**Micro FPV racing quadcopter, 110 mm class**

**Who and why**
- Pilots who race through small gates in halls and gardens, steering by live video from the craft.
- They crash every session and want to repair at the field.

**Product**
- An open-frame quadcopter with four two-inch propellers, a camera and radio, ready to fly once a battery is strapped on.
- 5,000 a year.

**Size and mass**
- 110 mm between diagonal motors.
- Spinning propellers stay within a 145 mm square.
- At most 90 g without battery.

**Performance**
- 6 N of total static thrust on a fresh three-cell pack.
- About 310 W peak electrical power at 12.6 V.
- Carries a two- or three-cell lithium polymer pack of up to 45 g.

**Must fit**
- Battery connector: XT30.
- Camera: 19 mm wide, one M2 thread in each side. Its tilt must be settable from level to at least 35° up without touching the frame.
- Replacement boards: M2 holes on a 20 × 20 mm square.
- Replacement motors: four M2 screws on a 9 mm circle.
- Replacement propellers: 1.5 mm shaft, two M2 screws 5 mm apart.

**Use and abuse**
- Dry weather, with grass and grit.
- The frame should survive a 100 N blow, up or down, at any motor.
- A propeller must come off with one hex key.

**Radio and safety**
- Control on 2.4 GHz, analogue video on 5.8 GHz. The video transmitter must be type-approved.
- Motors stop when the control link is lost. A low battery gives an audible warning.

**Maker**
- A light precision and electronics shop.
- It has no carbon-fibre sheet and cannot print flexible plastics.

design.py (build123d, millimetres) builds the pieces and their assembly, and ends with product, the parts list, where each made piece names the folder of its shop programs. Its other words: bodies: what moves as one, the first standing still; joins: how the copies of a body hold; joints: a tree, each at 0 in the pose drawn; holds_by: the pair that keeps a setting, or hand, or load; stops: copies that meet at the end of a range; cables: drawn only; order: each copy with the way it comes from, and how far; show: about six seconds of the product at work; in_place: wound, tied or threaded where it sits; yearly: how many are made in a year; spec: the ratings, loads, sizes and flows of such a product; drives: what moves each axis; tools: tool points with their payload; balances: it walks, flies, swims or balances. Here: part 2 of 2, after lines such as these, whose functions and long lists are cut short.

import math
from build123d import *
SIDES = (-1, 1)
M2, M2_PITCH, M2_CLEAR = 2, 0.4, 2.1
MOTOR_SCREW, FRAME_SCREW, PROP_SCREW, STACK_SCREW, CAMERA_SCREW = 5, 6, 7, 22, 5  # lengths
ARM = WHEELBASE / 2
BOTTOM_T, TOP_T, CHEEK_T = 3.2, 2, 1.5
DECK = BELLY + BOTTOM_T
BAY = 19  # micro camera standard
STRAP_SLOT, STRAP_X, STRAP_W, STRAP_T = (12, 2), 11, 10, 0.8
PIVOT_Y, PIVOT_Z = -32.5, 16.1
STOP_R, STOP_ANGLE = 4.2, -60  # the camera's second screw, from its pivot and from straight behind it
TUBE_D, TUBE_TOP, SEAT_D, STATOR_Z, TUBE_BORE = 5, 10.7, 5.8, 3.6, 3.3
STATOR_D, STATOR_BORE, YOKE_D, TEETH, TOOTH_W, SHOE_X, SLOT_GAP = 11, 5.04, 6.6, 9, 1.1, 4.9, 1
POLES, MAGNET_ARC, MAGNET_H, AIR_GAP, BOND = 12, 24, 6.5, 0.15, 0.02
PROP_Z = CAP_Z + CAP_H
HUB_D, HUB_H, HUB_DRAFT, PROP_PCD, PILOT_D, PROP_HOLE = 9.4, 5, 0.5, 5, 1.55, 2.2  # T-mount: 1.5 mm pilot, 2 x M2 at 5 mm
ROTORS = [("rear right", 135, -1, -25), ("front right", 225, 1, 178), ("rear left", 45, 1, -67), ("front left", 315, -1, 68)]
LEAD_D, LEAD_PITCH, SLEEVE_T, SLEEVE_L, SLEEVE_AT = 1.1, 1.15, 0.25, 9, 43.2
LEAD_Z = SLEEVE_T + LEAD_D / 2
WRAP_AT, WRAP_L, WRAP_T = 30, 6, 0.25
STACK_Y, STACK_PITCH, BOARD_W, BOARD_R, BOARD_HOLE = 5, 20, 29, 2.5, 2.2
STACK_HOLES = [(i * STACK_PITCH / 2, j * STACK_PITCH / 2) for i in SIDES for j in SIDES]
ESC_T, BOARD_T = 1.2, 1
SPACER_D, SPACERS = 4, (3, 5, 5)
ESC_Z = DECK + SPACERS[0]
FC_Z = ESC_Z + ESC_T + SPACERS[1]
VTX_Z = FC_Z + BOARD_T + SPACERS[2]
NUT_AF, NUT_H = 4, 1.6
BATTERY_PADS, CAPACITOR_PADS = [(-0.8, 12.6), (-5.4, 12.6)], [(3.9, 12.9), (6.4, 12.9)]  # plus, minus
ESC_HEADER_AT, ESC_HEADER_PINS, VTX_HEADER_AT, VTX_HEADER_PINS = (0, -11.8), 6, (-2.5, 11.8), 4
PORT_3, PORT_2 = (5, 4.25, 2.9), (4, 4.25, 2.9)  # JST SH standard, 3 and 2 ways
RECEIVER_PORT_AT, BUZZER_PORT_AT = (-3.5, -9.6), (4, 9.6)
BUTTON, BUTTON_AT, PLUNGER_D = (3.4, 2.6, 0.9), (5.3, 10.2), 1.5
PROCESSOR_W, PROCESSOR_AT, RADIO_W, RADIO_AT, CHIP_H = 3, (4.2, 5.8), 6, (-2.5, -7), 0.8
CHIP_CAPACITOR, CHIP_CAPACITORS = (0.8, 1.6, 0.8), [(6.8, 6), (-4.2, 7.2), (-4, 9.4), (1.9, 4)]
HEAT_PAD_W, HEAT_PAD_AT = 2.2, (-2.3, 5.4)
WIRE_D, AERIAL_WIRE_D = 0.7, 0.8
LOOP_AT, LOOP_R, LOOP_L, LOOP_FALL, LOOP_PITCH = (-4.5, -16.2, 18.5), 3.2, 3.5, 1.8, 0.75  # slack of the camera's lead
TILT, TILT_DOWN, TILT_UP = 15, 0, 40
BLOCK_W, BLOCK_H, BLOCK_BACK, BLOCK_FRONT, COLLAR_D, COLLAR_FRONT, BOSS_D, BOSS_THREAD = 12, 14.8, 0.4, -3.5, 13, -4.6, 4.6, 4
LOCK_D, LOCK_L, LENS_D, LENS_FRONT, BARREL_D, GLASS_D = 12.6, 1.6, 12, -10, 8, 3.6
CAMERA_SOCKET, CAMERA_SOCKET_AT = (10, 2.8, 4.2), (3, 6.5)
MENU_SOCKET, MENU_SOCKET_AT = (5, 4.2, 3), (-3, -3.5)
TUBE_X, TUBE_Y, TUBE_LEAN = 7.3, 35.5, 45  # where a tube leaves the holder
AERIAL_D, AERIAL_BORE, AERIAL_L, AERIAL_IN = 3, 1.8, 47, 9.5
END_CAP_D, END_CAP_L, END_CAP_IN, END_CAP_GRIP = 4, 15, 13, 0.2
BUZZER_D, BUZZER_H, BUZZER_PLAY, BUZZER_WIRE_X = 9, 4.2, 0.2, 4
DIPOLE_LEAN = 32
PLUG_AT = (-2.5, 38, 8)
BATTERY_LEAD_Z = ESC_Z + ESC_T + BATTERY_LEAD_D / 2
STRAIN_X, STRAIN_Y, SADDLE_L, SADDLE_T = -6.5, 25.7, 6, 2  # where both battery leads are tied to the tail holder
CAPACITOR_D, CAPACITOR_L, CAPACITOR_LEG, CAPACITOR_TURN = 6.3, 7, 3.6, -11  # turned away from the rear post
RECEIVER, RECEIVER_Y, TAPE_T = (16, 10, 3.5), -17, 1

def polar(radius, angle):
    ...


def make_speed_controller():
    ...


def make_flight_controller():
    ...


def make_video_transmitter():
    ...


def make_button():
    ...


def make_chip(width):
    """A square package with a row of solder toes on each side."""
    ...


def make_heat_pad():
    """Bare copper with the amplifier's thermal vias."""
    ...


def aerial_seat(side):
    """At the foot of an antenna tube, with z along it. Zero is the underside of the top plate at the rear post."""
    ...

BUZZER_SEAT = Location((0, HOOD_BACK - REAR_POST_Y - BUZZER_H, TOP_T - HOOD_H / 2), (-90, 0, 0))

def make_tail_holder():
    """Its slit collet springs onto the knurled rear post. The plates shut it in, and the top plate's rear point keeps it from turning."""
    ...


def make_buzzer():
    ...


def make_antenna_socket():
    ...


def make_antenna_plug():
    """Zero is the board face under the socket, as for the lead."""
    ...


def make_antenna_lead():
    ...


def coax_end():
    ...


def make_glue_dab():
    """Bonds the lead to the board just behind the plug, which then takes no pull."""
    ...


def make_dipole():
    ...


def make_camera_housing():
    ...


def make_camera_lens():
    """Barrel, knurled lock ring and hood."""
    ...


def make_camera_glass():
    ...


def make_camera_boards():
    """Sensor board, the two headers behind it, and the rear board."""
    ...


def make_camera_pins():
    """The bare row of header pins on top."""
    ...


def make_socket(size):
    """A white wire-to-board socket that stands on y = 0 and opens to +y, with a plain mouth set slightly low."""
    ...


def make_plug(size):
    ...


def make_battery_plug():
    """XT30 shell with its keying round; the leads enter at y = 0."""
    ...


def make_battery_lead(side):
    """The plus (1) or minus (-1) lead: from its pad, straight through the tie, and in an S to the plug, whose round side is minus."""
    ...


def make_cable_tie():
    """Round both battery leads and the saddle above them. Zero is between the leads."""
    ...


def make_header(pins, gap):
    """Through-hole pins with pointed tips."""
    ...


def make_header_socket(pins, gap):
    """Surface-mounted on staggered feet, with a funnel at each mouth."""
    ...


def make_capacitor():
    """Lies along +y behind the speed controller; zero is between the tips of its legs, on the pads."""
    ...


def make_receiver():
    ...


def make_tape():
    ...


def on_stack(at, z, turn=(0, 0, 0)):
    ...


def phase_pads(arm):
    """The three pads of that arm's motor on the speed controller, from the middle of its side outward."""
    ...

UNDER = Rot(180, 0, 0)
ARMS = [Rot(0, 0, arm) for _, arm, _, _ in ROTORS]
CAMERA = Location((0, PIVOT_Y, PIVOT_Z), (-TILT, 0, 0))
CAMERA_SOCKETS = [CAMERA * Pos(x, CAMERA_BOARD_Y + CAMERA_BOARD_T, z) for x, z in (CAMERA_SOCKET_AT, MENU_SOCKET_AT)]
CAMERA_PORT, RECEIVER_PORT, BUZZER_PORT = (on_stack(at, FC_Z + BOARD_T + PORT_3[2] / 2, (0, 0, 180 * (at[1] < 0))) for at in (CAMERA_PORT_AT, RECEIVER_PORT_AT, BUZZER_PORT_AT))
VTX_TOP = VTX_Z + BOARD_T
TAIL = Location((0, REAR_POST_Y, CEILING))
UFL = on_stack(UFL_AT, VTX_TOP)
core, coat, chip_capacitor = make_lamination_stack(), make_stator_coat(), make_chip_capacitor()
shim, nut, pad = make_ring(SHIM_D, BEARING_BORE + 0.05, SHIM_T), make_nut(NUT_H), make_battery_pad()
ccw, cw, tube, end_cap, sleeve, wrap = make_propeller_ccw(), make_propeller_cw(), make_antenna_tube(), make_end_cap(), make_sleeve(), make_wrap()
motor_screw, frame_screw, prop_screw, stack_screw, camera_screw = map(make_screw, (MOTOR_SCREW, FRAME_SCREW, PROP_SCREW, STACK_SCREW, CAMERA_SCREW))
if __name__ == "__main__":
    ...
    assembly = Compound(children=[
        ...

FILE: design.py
        *[on_stack(at, VTX_TOP) * nut for at in STACK_HOLES],  # Stack nut
        on_stack((0, 0), ESC_Z) * make_speed_controller(),  # Speed controller-1
        on_stack((0, 0), FC_Z) * make_flight_controller(),  # Flight controller-1
        on_stack((0, 0), VTX_Z) * make_video_transmitter(),  # Video transmitter-1
        on_stack(BUTTON_AT, VTX_TOP) * make_button(),  # Transmitter button-1
        on_stack(PROCESSOR_AT, VTX_TOP) * make_chip(PROCESSOR_W),  # Transmitter processor-1
        on_stack(RADIO_AT, VTX_TOP) * make_chip(RADIO_W),  # Transmitter radio chip-1
        *[on_stack(at, VTX_TOP) * chip_capacitor for at in CHIP_CAPACITORS],  # Transmitter capacitor
        on_stack(HEAT_PAD_AT, VTX_TOP) * make_heat_pad(),  # Transmitter heat pad-1
        on_stack(ESC_HEADER_AT, ESC_Z + ESC_T) * make_header(ESC_HEADER_PINS, SPACERS[1]),  # Motor header-1
        on_stack(ESC_HEADER_AT, FC_Z) * UNDER * make_header_socket(ESC_HEADER_PINS, SPACERS[1]),  # Motor header socket-1
        on_stack(VTX_HEADER_AT, FC_Z + BOARD_T) * make_header(VTX_HEADER_PINS, SPACERS[2]),  # Video header-1
        on_stack(VTX_HEADER_AT, VTX_Z) * UNDER * make_header_socket(VTX_HEADER_PINS, SPACERS[2]),  # Video header socket-1
        on_stack(((CAPACITOR_PADS[0][0] + CAPACITOR_PADS[1][0]) / 2, CAPACITOR_PADS[0][1] - 0.8), ESC_Z + ESC_T, (0, 0, CAPACITOR_TURN)) * make_capacitor(),  # Capacitor-1
        on_stack((0, 0), ESC_Z + ESC_T) * chip_capacitor,  # Temperature sensor-1
        CAMERA_PORT * make_socket(PORT_3),  # Camera port-1
        CAMERA_PORT * make_plug(PORT_3),  # Camera port plug-1
        RECEIVER_PORT * make_socket(PORT_3),  # Receiver port-1
        RECEIVER_PORT * make_plug(PORT_3),  # Receiver port plug-1
        BUZZER_PORT * make_socket(PORT_2),  # Buzzer port-1
        BUZZER_PORT * make_plug(PORT_2),  # Buzzer port plug-1
        Pos(0, RECEIVER_Y, DECK) * make_tape(),  # Receiver tape-1
        Pos(0, RECEIVER_Y, DECK + TAPE_T) * make_receiver(),  # Receiver-1
        TAIL * make_tail_holder(),  # Tail holder-1
        TAIL * BUZZER_SEAT * make_buzzer(),  # Buzzer-1
        *[TAIL * aerial_seat(side) * tube for side in SIDES],  # Antenna tube
        *[TAIL * aerial_seat(side) * Pos(0, 0, AERIAL_L - END_CAP_IN) * end_cap for side in SIDES],  # Tube cap
        UFL * make_antenna_socket(),  # Antenna socket-1
        UFL * make_antenna_plug(),  # Antenna plug-1
        UFL * make_antenna_lead(),  # Antenna lead-1
        UFL * make_glue_dab(),  # Glue dab-1
        UFL * Location((0, *coax_end()), (-DIPOLE_LEAN, 0, 0)) * make_dipole(),  # Dipole-1
        CAMERA * make_camera_housing(),  # Camera housing-1
        CAMERA * make_camera_lens(),  # Camera lens-1
        CAMERA * make_camera_glass(),  # Camera glass-1
        CAMERA * make_camera_boards(),  # Camera boards-1
        CAMERA * make_camera_pins(),  # Camera pins-1
        CAMERA_SOCKETS[0] * make_socket(CAMERA_SOCKET),  # Camera socket-1
        CAMERA_SOCKETS[1] * make_socket(MENU_SOCKET),  # Camera menu socket-1
        CAMERA_SOCKETS[0] * make_plug(CAMERA_SOCKET),  # Camera plug-1
        *[CAMERA * Location((side * (BAY / 2 + CHEEK_T), 0, 0), (0, side * 90, 0)) * camera_screw for side in SIDES],  # Camera screw
        CAMERA * Location((BAY / 2 + CHEEK_T, *polar(STOP_R, STOP_ANGLE)), (0, 90, 0)) * camera_screw,  # Camera screw-3
        Pos(PLUG_AT) * make_battery_plug(),  # Battery plug-1
        Location() * make_battery_lead(1),  # Plus lead-1
        Location() * make_battery_lead(-1),  # Minus lead-1
        Pos(STRAIN_X, STRAIN_Y, BATTERY_LEAD_Z) * make_cable_tie(),  # Cable tie-1
    ])


def copies(name, count, group=0):
    """The names of one group's copies, such as the 12 magnets of the third motor."""
    return [f"{name}-{group * count + k + 1}" for k in range(count)]


def thread(male, start, end):
    return {"male": male, "d": M2, "pitch": M2_PITCH, "from": start, "to": end}


def lens_thread(male):
    return {"male": male, "d": BARREL_D, "pitch": 0.5, "from": (0, COLLAR_FRONT, 0), "to": (0, -1, 0)}  # M8 x 0.5 lens mount


def screw(length, grams):
    return {"bought": f"button head socket screw M2x{length} with nylon thread lock patch", "material": "steel", "finish": "blackened steel", "grams": grams,
            "threads": [thread(True, (0, 0, 0), (0, 0, -length))]}


def bought(name, material, finish, grams, **more):
    return {"bought": name, "material": material, "finish": finish, "grams": grams, **more}


def propeller_of(n):
    sense = ROTORS[n][2]
    return f"Propeller {'CCW' if sense > 0 else 'CW'}-{sum(r[2] == sense for r in ROTORS[:n + 1])}"


def rotor_copies(n):
    single = [f"{name}-{n + 1}" for name in ("Bell cap", "Rotor ring", "Shaft", "Shaft clip")]
    return single + [propeller_of(n)] + copies("Magnet", POLES, n) + [c for name in ("Bearing inner ring", "Shim", "Propeller screw") for c in copies(name, 2, n)]


def motor_joins(n):
    base, cap, ring, shaft = (f"{name}-{n + 1}" for name in ("Motor base", "Bell cap", "Rotor ring", "Shaft"))
    core, coat = f"Lamination stack-{n + 1}", f"Stator coat-{n + 1}"
    return [*([c, base, "press"] for c in copies("Bearing outer ring", 2, n)), [core, base, "glue"], [coat, core, "glue"], [f"Stator winding-{n + 1}", coat, "linked"],
            *([c, base, "glue"] for c in copies("Bearing outer ring", 2, n)), [ring, cap, "glue"],  # retaining compound backs the light press fits
            [ring, cap, "press"], [shaft, cap, "press"], *([c, ring, "glue"] for c in copies("Magnet", POLES, n)), [f"Shaft clip-{n + 1}", shaft, "snap"],
            [f"Wire wrap-{n + 1}", "Bottom plate-1", "glue"]]


def put(names, way=None, travel=0):
    return {"put": [names] if isinstance(names, str) else names, **({"from": way, "travel": travel} if way else {})}


def motor_steps(n):
    """The stator is wound and flash-tested, the bell is built and balanced; they are joined to a motor and screwed to the arm."""
    k, (name, _, _, blade) = n + 1, ROTORS[n]
    outer, inner, shims = (copies(c, 2, n) for c in ("Bearing outer ring", "Bearing inner ring", "Shim"))
    return [{"group": f"{name} bell", "steps": [put(f"Bell cap-{k}"), put(f"Rotor ring-{k}", BELOW, 5), put(copies("Magnet", POLES, n), BELOW, 10),
                                                put(f"Shaft-{k}", BELOW, 20), put(shims[1], BELOW, 15)]},  # trimmed on a balancer to 0.005 g mm with epoxy putty under the magnets
            {"group": f"{name} stator", "steps": [put([f"Lamination stack-{k}", f"Stator coat-{k}"]), {"put": [f"Stator winding-{k}"], "in_place": "wound"}]},
            {"group": f"{name} motor", "steps": [put(f"Motor base-{k}"), put([outer[0], inner[0]], BELOW, 5), put([outer[1], inner[1]], ABOVE, 5),
                                                 put(f"@{name} stator", ABOVE, 12), put(f"@{name} bell", ABOVE, 16), put(shims[0], BELOW, 4),
                                                 put(f"Shaft clip-{k}", (*polar(-1, blade), 0), 10)]},
            put(f"@{name} motor", ABOVE, 10), put(copies("Motor screw", 4, n), BELOW, 8)]


def way_point(body, place, at, heading):
    """A cable's point and direction, given in the coordinates of a place."""
    point = (place * Pos(*at)).position
    return [body, tuple(point), tuple(((place * Pos(*(Vector(at) + Vector(heading)))).position - point).normalized())]


def cable(d, finish, *points):
    return {"d": d, "finish": finish, "through": [p if isinstance(p[0], str) else way_point("frame", Location(), *p) for p in points]}


def motor_lead(n, k):
    """Out under the motor's rim, along the arm through sleeve and wrap, and up to its pad. k counts from the middle of the board's side."""
    arm = ROTORS[n][1]
    i, j = (math.copysign(1, v) for v in polar(1, arm))
    across, (x, y) = i * j * (k - 1) * LEAD_PITCH, phase_pads(arm)[k]
    along = [way_point("frame", ARMS[n], (r, across * narrow, DECK + LEAD_Z), (-1, 0, 0)) for r, narrow in ((ARM - SHOE_X, 0.75), (SLEEVE_AT + SLEEVE_L / 2, 1), (WRAP_AT - WRAP_L / 2, 1))]
    top = ESC_Z + ESC_T + LEAD_D / 2
    rise = [((i * (18.3 - k * 0.1 + (1 - k) * 1.1), y + STACK_Y + j * (4 if j > 0 else 5), top - (1.2 if j > 0 else 0.5)), (-0.2 * i, -j, 0.35 if j > 0 else 0.2))] if j < 0 or k < 2 else []
    return cable(LEAD_D, "black rubber", *along, *rise, ((x, y + STACK_Y, top), (-i, -0.5 * j, 0)))


def in_port(place, ways, k):
    """Where wire k enters the plug in that socket."""
    return way_point("frame", place, ((ways - 1) / 2 - k, PORT_3[1] + 0.5, -0.2), (0, -1, 0))


def camera_wire(k):
    """Across the bay and back, in a loop that pays out as the camera tilts."""
    (x, y, z), radius = LOOP_AT, LOOP_R - (k - 1) * LOOP_PITCH
    out, back = ([((x + run, y + side * radius, z - side * LOOP_FALL / 2), (side, 0, 0)) for run in (0, LOOP_L)] for side in SIDES)
    return cable(WIRE_D, ("yellow rubber", "black rubber", "red rubber")[k], way_point("camera", CAMERA_SOCKETS[0], (k * 1.25 - 1, CAMERA_SOCKET[1] + 0.5, -0.2), (0, 1, 0)),
                 *out[::-1], ((x - radius, y, z), (0, 2 * radius, -LOOP_FALL)), *back, in_port(CAMERA_PORT, 3, k))


def receiver_wire(k):
    start = (RECEIVER_PORT_AT[0] + k - 1, RECEIVER_Y + 1, DECK + TAPE_T + RECEIVER[2])
    return cable(WIRE_D, ("white rubber", "black rubber", "red rubber")[k], (start, (0, 0, 1)), in_port(RECEIVER_PORT, 3, k))


def buzzer_wire(k):
    return cable(WIRE_D, ("red rubber", "black rubber")[k], *(way_point("frame", TAIL * BUZZER_SEAT, (BUZZER_WIRE_X, 0.45 * SIDES[k], z), (0, 0, -1)) for z in (0, -6)),
                 in_port(BUZZER_PORT, 2, k))


def receiver_aerial(side):
    """Under the stack and over the strap, up behind the stack and into a tube, where it ends open."""
    low, seat = DECK + STRAP_T + AERIAL_WIRE_D / 2 + 0.1, TAIL * aerial_seat(side)
    return cable(AERIAL_WIRE_D, "black rubber", ((side * 6.5, RECEIVER_Y + RECEIVER[1] / 2, DECK + TAPE_T + 0.8), (0, 1, -0.2)), ((side * 6.5, -4, low), (0, 1, 0)), ((side * 6.5, 16, low), (0, 1, 0)),
                 ((side * 11.3, 22.4, 11.5), (-side * 0.1, 0, 1)), *(way_point("frame", seat, (0, 0, z), (0, 0, 1)) for z in (-2, AERIAL_L - 1)))


ABOVE, BELOW = (0, 0, 1), (0, 0, -1)
ALONG_TUBE = (0, *polar(1, 90 - TUBE_LEAN))
CARBON = {"material": "phenolic laminate", "finish": "#35363a plastic"}
CAMERA_UNIT = "micro FPV camera 19 mm, 600 TVL CCD, 2.1 mm lens, 5 V 0.55 W"
CAMERA_PARTS = [f"Camera {name}-1" for name in ("housing", "lens", "glass", "boards", "pins", "socket", "menu socket")]
ANTENNA_UNIT = "5.8 GHz sleeve dipole on RG178 coaxial cable with U.FL plug"
PIGTAIL_UNIT = "XT30 battery plug with two 18 AWG silicone leads, 12.6 V, 30 A peak"
PORTS = {"Camera": 3, "Receiver": 3, "Buzzer": 2}  # ways
BEARING_UNIT = "ball bearing 681X ZZ 1.5x4x2"
CORE_UNIT = "1106 stator core, 9 teeth, 30 interlocked sheets of 0.2 mm high-frequency silicon steel, epoxy coated 0.1 mm"
TRANSMITTER_UNIT = "type-approved 5.8 GHz video transmitter module, 20 x 20 mm mount, 48 channels, 200 mW, filtered 50 ohm U.FL output, 5 V 1.8 W"
TRANSMITTER_PARTS = ["Video transmitter-1", "Video header socket-1", "Antenna socket-1", *copies("Transmitter capacitor", len(CHIP_CAPACITORS)),
                     *(f"Transmitter {name}-1" for name in ("button", "processor", "radio chip", "heat pad"))]
KV = 4500  # rpm a volt, wound to suit three cells and this propeller
TORQUE_PER_AMP = 60 / (2 * math.pi * KV)
VOLTS, IDLE_AMPS, RATED_AMPS, PEAK_AMPS, STACK_AMPS = 12.6, 0.4, 4.6, 6.1, 0.5
THRUST = 1.5  # newtons a propeller at 48,000 rpm

product = {
    "name": "110 mm micro FPV racing quadcopter",
    "yearly": 5000,
    "pieces": {
        "Bottom plate": {"folder": "bottom_plate", "material": "FR4", "finish": "#35363a plastic"},  # routed with its weave along the arms
        "Top plate": {"folder": "top_plate", **CARBON},
        "Camera plate": {"folder": "camera_plate", **CARBON},
        "Post": {"folder": "post", "material": "aluminium 6061-T6", "finish": "#4a3820 anodised aluminium"},
        "Battery pad": {"folder": "battery_pad", "material": "rubber EPDM", "finish": "black rubber"},
        "Motor base": {"folder": "motor_base", "material": "aluminium 7075-T6", "finish": "aluminium"},
        "Bell cap": {"folder": "bell_cap", "material": "aluminium 7075-T6", "finish": "aluminium"},
        "Rotor ring": {"folder": "rotor_ring", "material": "mild steel S235", "finish": "blackened steel"},
        "Shaft": {"folder": "shaft", "material": "stainless steel 420", "finish": "steel"},
        "Propeller CCW": {"folder": "propeller_ccw", "material": "PC", "finish": "clear"},
        "Propeller CW": {"folder": "propeller_cw", "material": "PC", "finish": "clear"},
        "Speed controller": {"folder": "speed_controller", "material": "FR4", "finish": "black plastic"},
        "Flight controller": {"folder": "flight_controller", "material": "FR4", "finish": "#a01820 plastic"},
        "Tail holder": {"folder": "tail_holder", "material": "PA12", "finish": "white plastic"},
        "Antenna tube": {"folder": "antenna_tube", "material": "PA6", "finish": "black plastic"},
        "Frame screw": screw(FRAME_SCREW, 0.17),
        "Motor screw": screw(MOTOR_SCREW, 0.15),
        "Propeller screw": screw(PROP_SCREW, 0.19),
        "Stack screw": screw(STACK_SCREW, 0.43),
        "Camera screw": screw(CAMERA_SCREW, 0.15),
        "Stack nut": bought("nylon nut M2", "PA6", "black plastic", 0.02, threads=[thread(False, (0, 0, 0), (0, 0, NUT_H))]),
        "Low spacer": bought("nylon hexagon spacer M2x3, tapped through", "PA6", "black plastic", 0.04, threads=[thread(False, (0, 0, 0), (0, 0, SPACERS[0]))]),
        **{f"{name} spacer": bought(f"nylon spacer 4x2.2x{height}", "PA6", "black plastic", 0.01 * height) for name, height in zip(("Middle", "Top"), SPACERS[1:])},
        "Lamination stack": bought(CORE_UNIT, "steel", "steel", 1.95),
        "Stator coat": bought(CORE_UNIT, "bakelite", "#2f7a3c plastic", 0.05),
        "Stator winding": bought(f"enamelled copper winding wire 0.224 mm, class 200, 9 coils of 11 turns in delta, 0.17 ohm, {KV} rpm/V, {VOLTS} V, {PEAK_AMPS} A peak", "copper", "copper", 1),
        "Magnet": bought("NdFeB N52SH arc magnet 6.5x2.5x0.58", "steel", "nickel", 0.07),
        "Bearing outer ring": bought(BEARING_UNIT, "steel", "steel", 0.1),
        "Bearing inner ring": bought(BEARING_UNIT, "steel", "steel", 0.03),
        "Shim": bought("brass shim washer 1.5x2.2x0.2", "brass", "brass", 0.003),
        "Shaft clip": bought("E-clip DIN 6799, groove 1.2", "spring steel", "blackened steel", 0.01),
        "Battery strap": bought("hook-and-loop strap 10x130", "fabric", "#202022 fabric", 0.8),
        "Lead sleeve": bought("heat-shrink sleeve 3 mm", "rubber", "black rubber", 0.03),
        "Wire wrap": bought("self-adhesive cloth tape 6 mm", "fabric", "#202022 fabric", 0.04),
        "Motor header": bought("through-hole pin header 1.27 mm, 6 ways, 1 A", "PA6", "black plastic", 0.05),
        "Motor header socket": bought("SMD header socket 1.27 mm, 6 ways, 1 A", "PA6", "black plastic", 0.08),
        "Video header": bought("through-hole pin header 1.27 mm, 4 ways, 1 A", "PA6", "black plastic", 0.03),
        "Video transmitter": bought(TRANSMITTER_UNIT, "FR4", "#a01820 plastic", 2.2),
        "Video header socket": bought(TRANSMITTER_UNIT, "PA6", "black plastic", 0.05),
        "Transmitter button": bought(TRANSMITTER_UNIT, "steel", "nickel", 0.03),
        "Transmitter processor": bought(TRANSMITTER_UNIT, "bakelite", "black plastic", 0.02),
        "Transmitter radio chip": bought(TRANSMITTER_UNIT, "bakelite", "black plastic", 0.09),
        "Transmitter capacitor": bought(TRANSMITTER_UNIT, "glass", "#d8c8a8 plastic", 0.005),
        "Transmitter heat pad": bought(TRANSMITTER_UNIT, "copper", "gold", 0.004),
        "Capacitor": bought("low-ESR electrolytic capacitor 100 uF 25 V", "aluminium", "black plastic", 0.35),
        "Temperature sensor": bought("SMD thermistor 10 kohm NTC, 1.6x0.8", "glass", "black plastic", 0.005),
        **{f"{name} port": bought(f"JST SH socket, {ways} ways, 1 A", "PA6", "white plastic", 0.02 * ways) for name, ways in PORTS.items()},
        **{f"{name} port plug": bought(f"JST SH plug, {ways} ways, 1 A", "PA6", "white plastic", 0.01 * ways) for name, ways in PORTS.items()},
        "Receiver tape": bought("double-sided foam tape 1 mm", "foam", "black rubber", 0.03),
        "Receiver": bought("2.4 GHz SBUS receiver module in shrink sleeve, two aerials, 5 V 0.15 W", "FR4", "black plastic", 1.3),
        "Buzzer": bought("self-driven magnetic buzzer 9x4.2, 5 V 30 mA", "PA6", "black plastic", 0.6),
        "Tube cap": bought("vinyl end cap for 3 mm tube", "rubber", "black plastic", 0.1),  # soft, dip-moulded PVC
        "Antenna socket": bought(TRANSMITTER_UNIT, "brass", "gold", 0.02),
        "Antenna plug": bought(ANTENNA_UNIT, "brass", "gold", 0.05),
        "Antenna lead": bought(ANTENNA_UNIT, "copper", "#d9a58c plastic", 0.25),
        "Glue dab": bought("black hot-melt glue", "rubber", "black rubber", 0.03),
        "Dipole": bought(ANTENNA_UNIT, "rubber", "black rubber", 0.9),
        "Camera housing": bought(CAMERA_UNIT, "ABS", "#ff6a0a plastic", 1,
                                 threads=[lens_thread(False), *(thread(False, (s * BAY / 2, 0, 0), (s * (BAY / 2 - BOSS_THREAD), 0, 0)) for s in SIDES),
                                          thread(False, *((x, *polar(STOP_R, STOP_ANGLE)) for x in (BAY / 2, BAY / 2 - BOSS_THREAD)))]),
        "Camera lens": bought(CAMERA_UNIT, "aluminium", "black plastic", 1.8, threads=[lens_thread(True)]),
        "Camera glass": bought(CAMERA_UNIT, "glass", "#0c1418 plastic", 0.2),
        "Camera boards": bought(CAMERA_UNIT, "FR4", "#14162c plastic", 2.2),
        "Camera pins": bought(CAMERA_UNIT, "brass", "nickel", 0.05),
        "Camera socket": bought(CAMERA_UNIT, "PA6", "white plastic", 0.15),
        "Camera menu socket": bought(CAMERA_UNIT, "PA6", "white plastic", 0.08),
        "Camera plug": bought("crimp plug 1.25 mm, 6 ways, 1 A", "PA6", "white plastic", 0.06),
        "Battery plug": bought(PIGTAIL_UNIT, "PA6", "#ffc81e plastic", 0.9),
        "Plus lead": bought(PIGTAIL_UNIT, "copper", "red rubber", 0.2),
        "Minus lead": bought(PIGTAIL_UNIT, "copper", "black rubber", 0.2),
        "Cable tie": bought("nylon cable tie 2.5 mm", "PA6", "black plastic", 0.08),
    },
    "bodies": {"frame": ["Bottom plate-1"], **{f"{r[0]} rotor": rotor_copies(n) for n, r in enumerate(ROTORS)}, "camera": CAMERA_PARTS + ["Camera plug-1"] + copies("Camera screw", 3)},
    "joins": [*(join for n in range(4) for join in motor_joins(n)),
              *([c, "Bottom plate-1", "glue"] for c in copies("Battery pad", 2)), ["Battery strap-1", "Bottom plate-1", "tie"],  # closed by its hooks and loops
              ["Receiver tape-1", "Bottom plate-1", "glue"], ["Receiver-1", "Receiver tape-1", "glue"],
              ["Motor header-1", "Speed controller-1", "solder"], *([c, "Speed controller-1", "solder"] for c in ("Capacitor-1", "Temperature sensor-1", "Plus lead-1", "Minus lead-1")),
              ["Motor header socket-1", "Flight controller-1", "solder"], ["Video header-1", "Flight controller-1", "solder"],
              *([f"{name} port-1", "Flight controller-1", "solder"] for name in PORTS), *([c, "Video transmitter-1", "solder"] for c in TRANSMITTER_PARTS[1:]),
              *(["Cable tie-1", c, "tie"] for c in ("Plus lead-1", "Minus lead-1", "Tail holder-1")), *(["Glue dab-1", c, "glue"] for c in ("Antenna lead-1", "Video transmitter-1")),
              ["Battery plug-1", "Plus lead-1", "solder"], ["Battery plug-1", "Minus lead-1", "solder"],
              ["Camera glass-1", "Camera lens-1", "glue"], ["Camera boards-1", "Camera housing-1", "glue"],
              *([f"Camera {name}-1", "Camera boards-1", "solder"] for name in ("pins", "socket", "menu socket")),
              ["Antenna lead-1", "Antenna plug-1", "solder"], ["Dipole-1", "Antenna lead-1", "solder"],
              ["Antenna plug-1", "Antenna socket-1", "press"], *([f"{name} port plug-1", f"{name} port-1", "press"] for name in PORTS), ["Camera plug-1", "Camera socket-1", "press"],  # the plugs' own detents
              *(["Tail holder-1", c, "press"] for c in ("Post-3", *copies("Antenna tube", 2))), ["Buzzer-1", "Tail holder-1", "glue"],
              *([f"Antenna tube-{k}", f"Tube cap-{k}", "press"] for k in (1, 2))],
    "joints": [*({"name": name, "type": "hinge", "on": "frame", "moves": f"{name} rotor", "at": (*polar(ARM, arm), DECK + TUBE_TOP / 2), "axis": (0, 0, sense)} for name, arm, sense, _ in ROTORS),
               {"name": "camera tilt", "type": "hinge", "on": "frame", "moves": "camera", "at": (0, PIVOT_Y, PIVOT_Z), "axis": (-1, 0, 0), "range": (TILT_DOWN - TILT, TILT_UP - TILT),
                "holds_by": ["Camera housing-1", "Camera plate-1"]}],
    "stops": [{"joint": "camera tilt", "at": end - TILT, "between": ["Camera screw-3", "Camera plate-2"]} for end in (TILT_DOWN, TILT_UP)],
    # Direct drives. At full throttle, volts = rpm / 4500 + 0.22 ohm x amps (winding, two transistors, leads), and the propeller takes 8.9 mN m at 45,000 rpm:
    #   11.1 V gives 45,000 rpm, 4.6 A and 1.3 N of thrust; a fresh pack of 45 milliohms 48,000 rpm and 5.1 A; 12.6 V without any sag 5.8 A.
    "drives": [{"joint": r[0], "by": [f"Stator winding-{n + 1}", f"Rotor ring-{n + 1}"], "rated": round((RATED_AMPS - IDLE_AMPS) * TORQUE_PER_AMP, 4),
                "peak": round((PEAK_AMPS - IDLE_AMPS) * TORQUE_PER_AMP, 4), "speed": 48000 * 6, "brake": False}
               for n, r in enumerate(ROTORS)],
    "tools": [{"on": "Battery strap-1", "at": (0, STACK_Y, 0), "payload_kg": 0.045}],  # the pilot's flight pack, slid along the pads to trim the balance
    "balances": True,
    # Supply: 2S or 3S lithium polymer pack, 7 to 12.6 V, 19 A at full throttle and 25 A peak, through the XT30 plug (30 A peak) and two 18 AWG leads to the speed controller.
    #   There is no switch or fuse: the radio disarms the motors, loss of signal stops them, the buzzer warns of a low pack, and pulling the plug cuts everything.
    # Motors: one three-phase bridge each on the speed controller, with 12 A transistors and gate drivers, by three 26 AWG leads along the arm. Rotor position comes from back EMF; no brakes.
    #   The temperature sensor among the bridges throttles all four motors back together, at a limit set by test and never below half thrust.
    # Battery rail, 0.5 A, and four DShot signals: speed controller to flight controller by the motor header.
    # 5 V, 0.8 A, from the flight controller's converter: camera, receiver and buzzer, each by its own port and plug; transmitter by the video header.
    # About 4.5 V, 0.11 A, through a diode each from the 5 V and from USB: the flight controller's regulator. USB feeds nothing else.
    # 3.3 V, from a regulator on each board: processors, gyro and radio chip.
    "cables": [*(motor_lead(n, k) for n in range(4) for k in range(3)), *map(camera_wire, range(3)), *map(receiver_wire, range(3)),
               *map(buzzer_wire, range(2)), *map(receiver_aerial, SIDES)],
    "order": [put("Bottom plate-1"), *(step for n in range(4) for step in motor_steps(n)),
              {"put": copies("Lead sleeve", 4), "in_place": "threaded"}, {"put": copies("Wire wrap", 4), "in_place": "wound"}, {"put": ["Battery strap-1"], "in_place": "threaded"},
              put("Receiver tape-1", ABOVE, 5), put("Receiver-1", ABOVE, 5),
              *(step for k in range(1, 5) for step in (put(f"Stack screw-{k}", BELOW, 24), put(f"Low spacer-{k}", ABOVE, 22))),  # locked to the plate, the screws guide the boards onto their headers
              {"group": "speed controller", "steps": [put("Speed controller-1"), put(["Motor header-1", "Capacitor-1", "Temperature sensor-1"], ABOVE, 8), put(["Battery plug-1", "Plus lead-1", "Minus lead-1"], ABOVE, 8)]},
              put("@speed controller", ABOVE, 20), put(copies("Middle spacer", 4), ABOVE, 16),
              {"group": "flight controller", "steps": [put("Flight controller-1"), put("Motor header socket-1", BELOW, 5),
                                                       put(["Video header-1", *(f"{name} port-1" for name in PORTS)], ABOVE, 5)]},
              put("@flight controller", ABOVE, 15), put(["Camera port plug-1", "Receiver port plug-1"], (0, -1, 0), 6), put(copies("Top spacer", 4), ABOVE, 12),
              put(TRANSMITTER_PARTS, ABOVE, 10), put(copies("Stack nut", 4), ABOVE, 5),
              put(copies("Post", 3), ABOVE, 22), put(copies("Frame screw", 3), BELOW, 8),
              {"group": "tail", "steps": [put("Tail holder-1"), put("Buzzer-1", (0, 1, 0), 6)]}, put("@tail", ABOVE, 22),
              put("Buzzer port plug-1", (0, 1, 0), 4), {"put": ["Cable tie-1"], "in_place": "tied"},
              {"group": "camera cage", "steps": [put(CAMERA_PARTS),
                                                 *(put(f"{name}-{k + 1}", (side, 0, 0), 6) for k, side in enumerate(SIDES) for name in ("Camera plate", "Camera screw")),
                                                 put("Camera screw-3", (1, 0, 0), 6)]},
              put("@camera cage", ABOVE, 26), put("Camera plug-1", (0, *polar(1, -TILT)), 5), put("Top plate-1", ABOVE, 8), put(copies("Frame screw", 3, 1), ABOVE, 8),
              {"put": ["Antenna plug-1", "Antenna lead-1", "Dipole-1"], "in_place": "threaded"},  # plugged in through the window, then bent into the hook
              {"put": ["Glue dab-1"], "in_place": "poured"},
              put(copies("Antenna tube", 2), ALONG_TUBE, 14), put(copies("Tube cap", 2), ALONG_TUBE, 15),
              put([propeller_of(n) for n in range(4)], ABOVE, 8), put(copies("Propeller screw", 8), ABOVE, 9), put(copies("Battery pad", 2), BELOW, 5)],
    "show": [{"move": {"camera tilt": TILT_UP - TILT}, "seconds": 0.8}, {"move": {"camera tilt": 10}, "seconds": 0.5},
             {"move": {r[0]: 360 for r in ROTORS}, "seconds": 1.2}, {"move": {r[0]: 3600 for r in ROTORS}, "seconds": 3, "steady": True}, {"move": {"camera tilt": 0}, "seconds": 0.5}],
    "spec": {"grams": 89,  # dry, counted piece by piece
             "volts": VOLTS, "watts": 310,
             "loads": [{"on": propeller_of(n), "newtons": THRUST, "way": ABOVE, "at": (*polar(ARM, r[1]), DECK + PROP_Z + HUB_H / 2)} for n, r in enumerate(ROTORS)]},
}
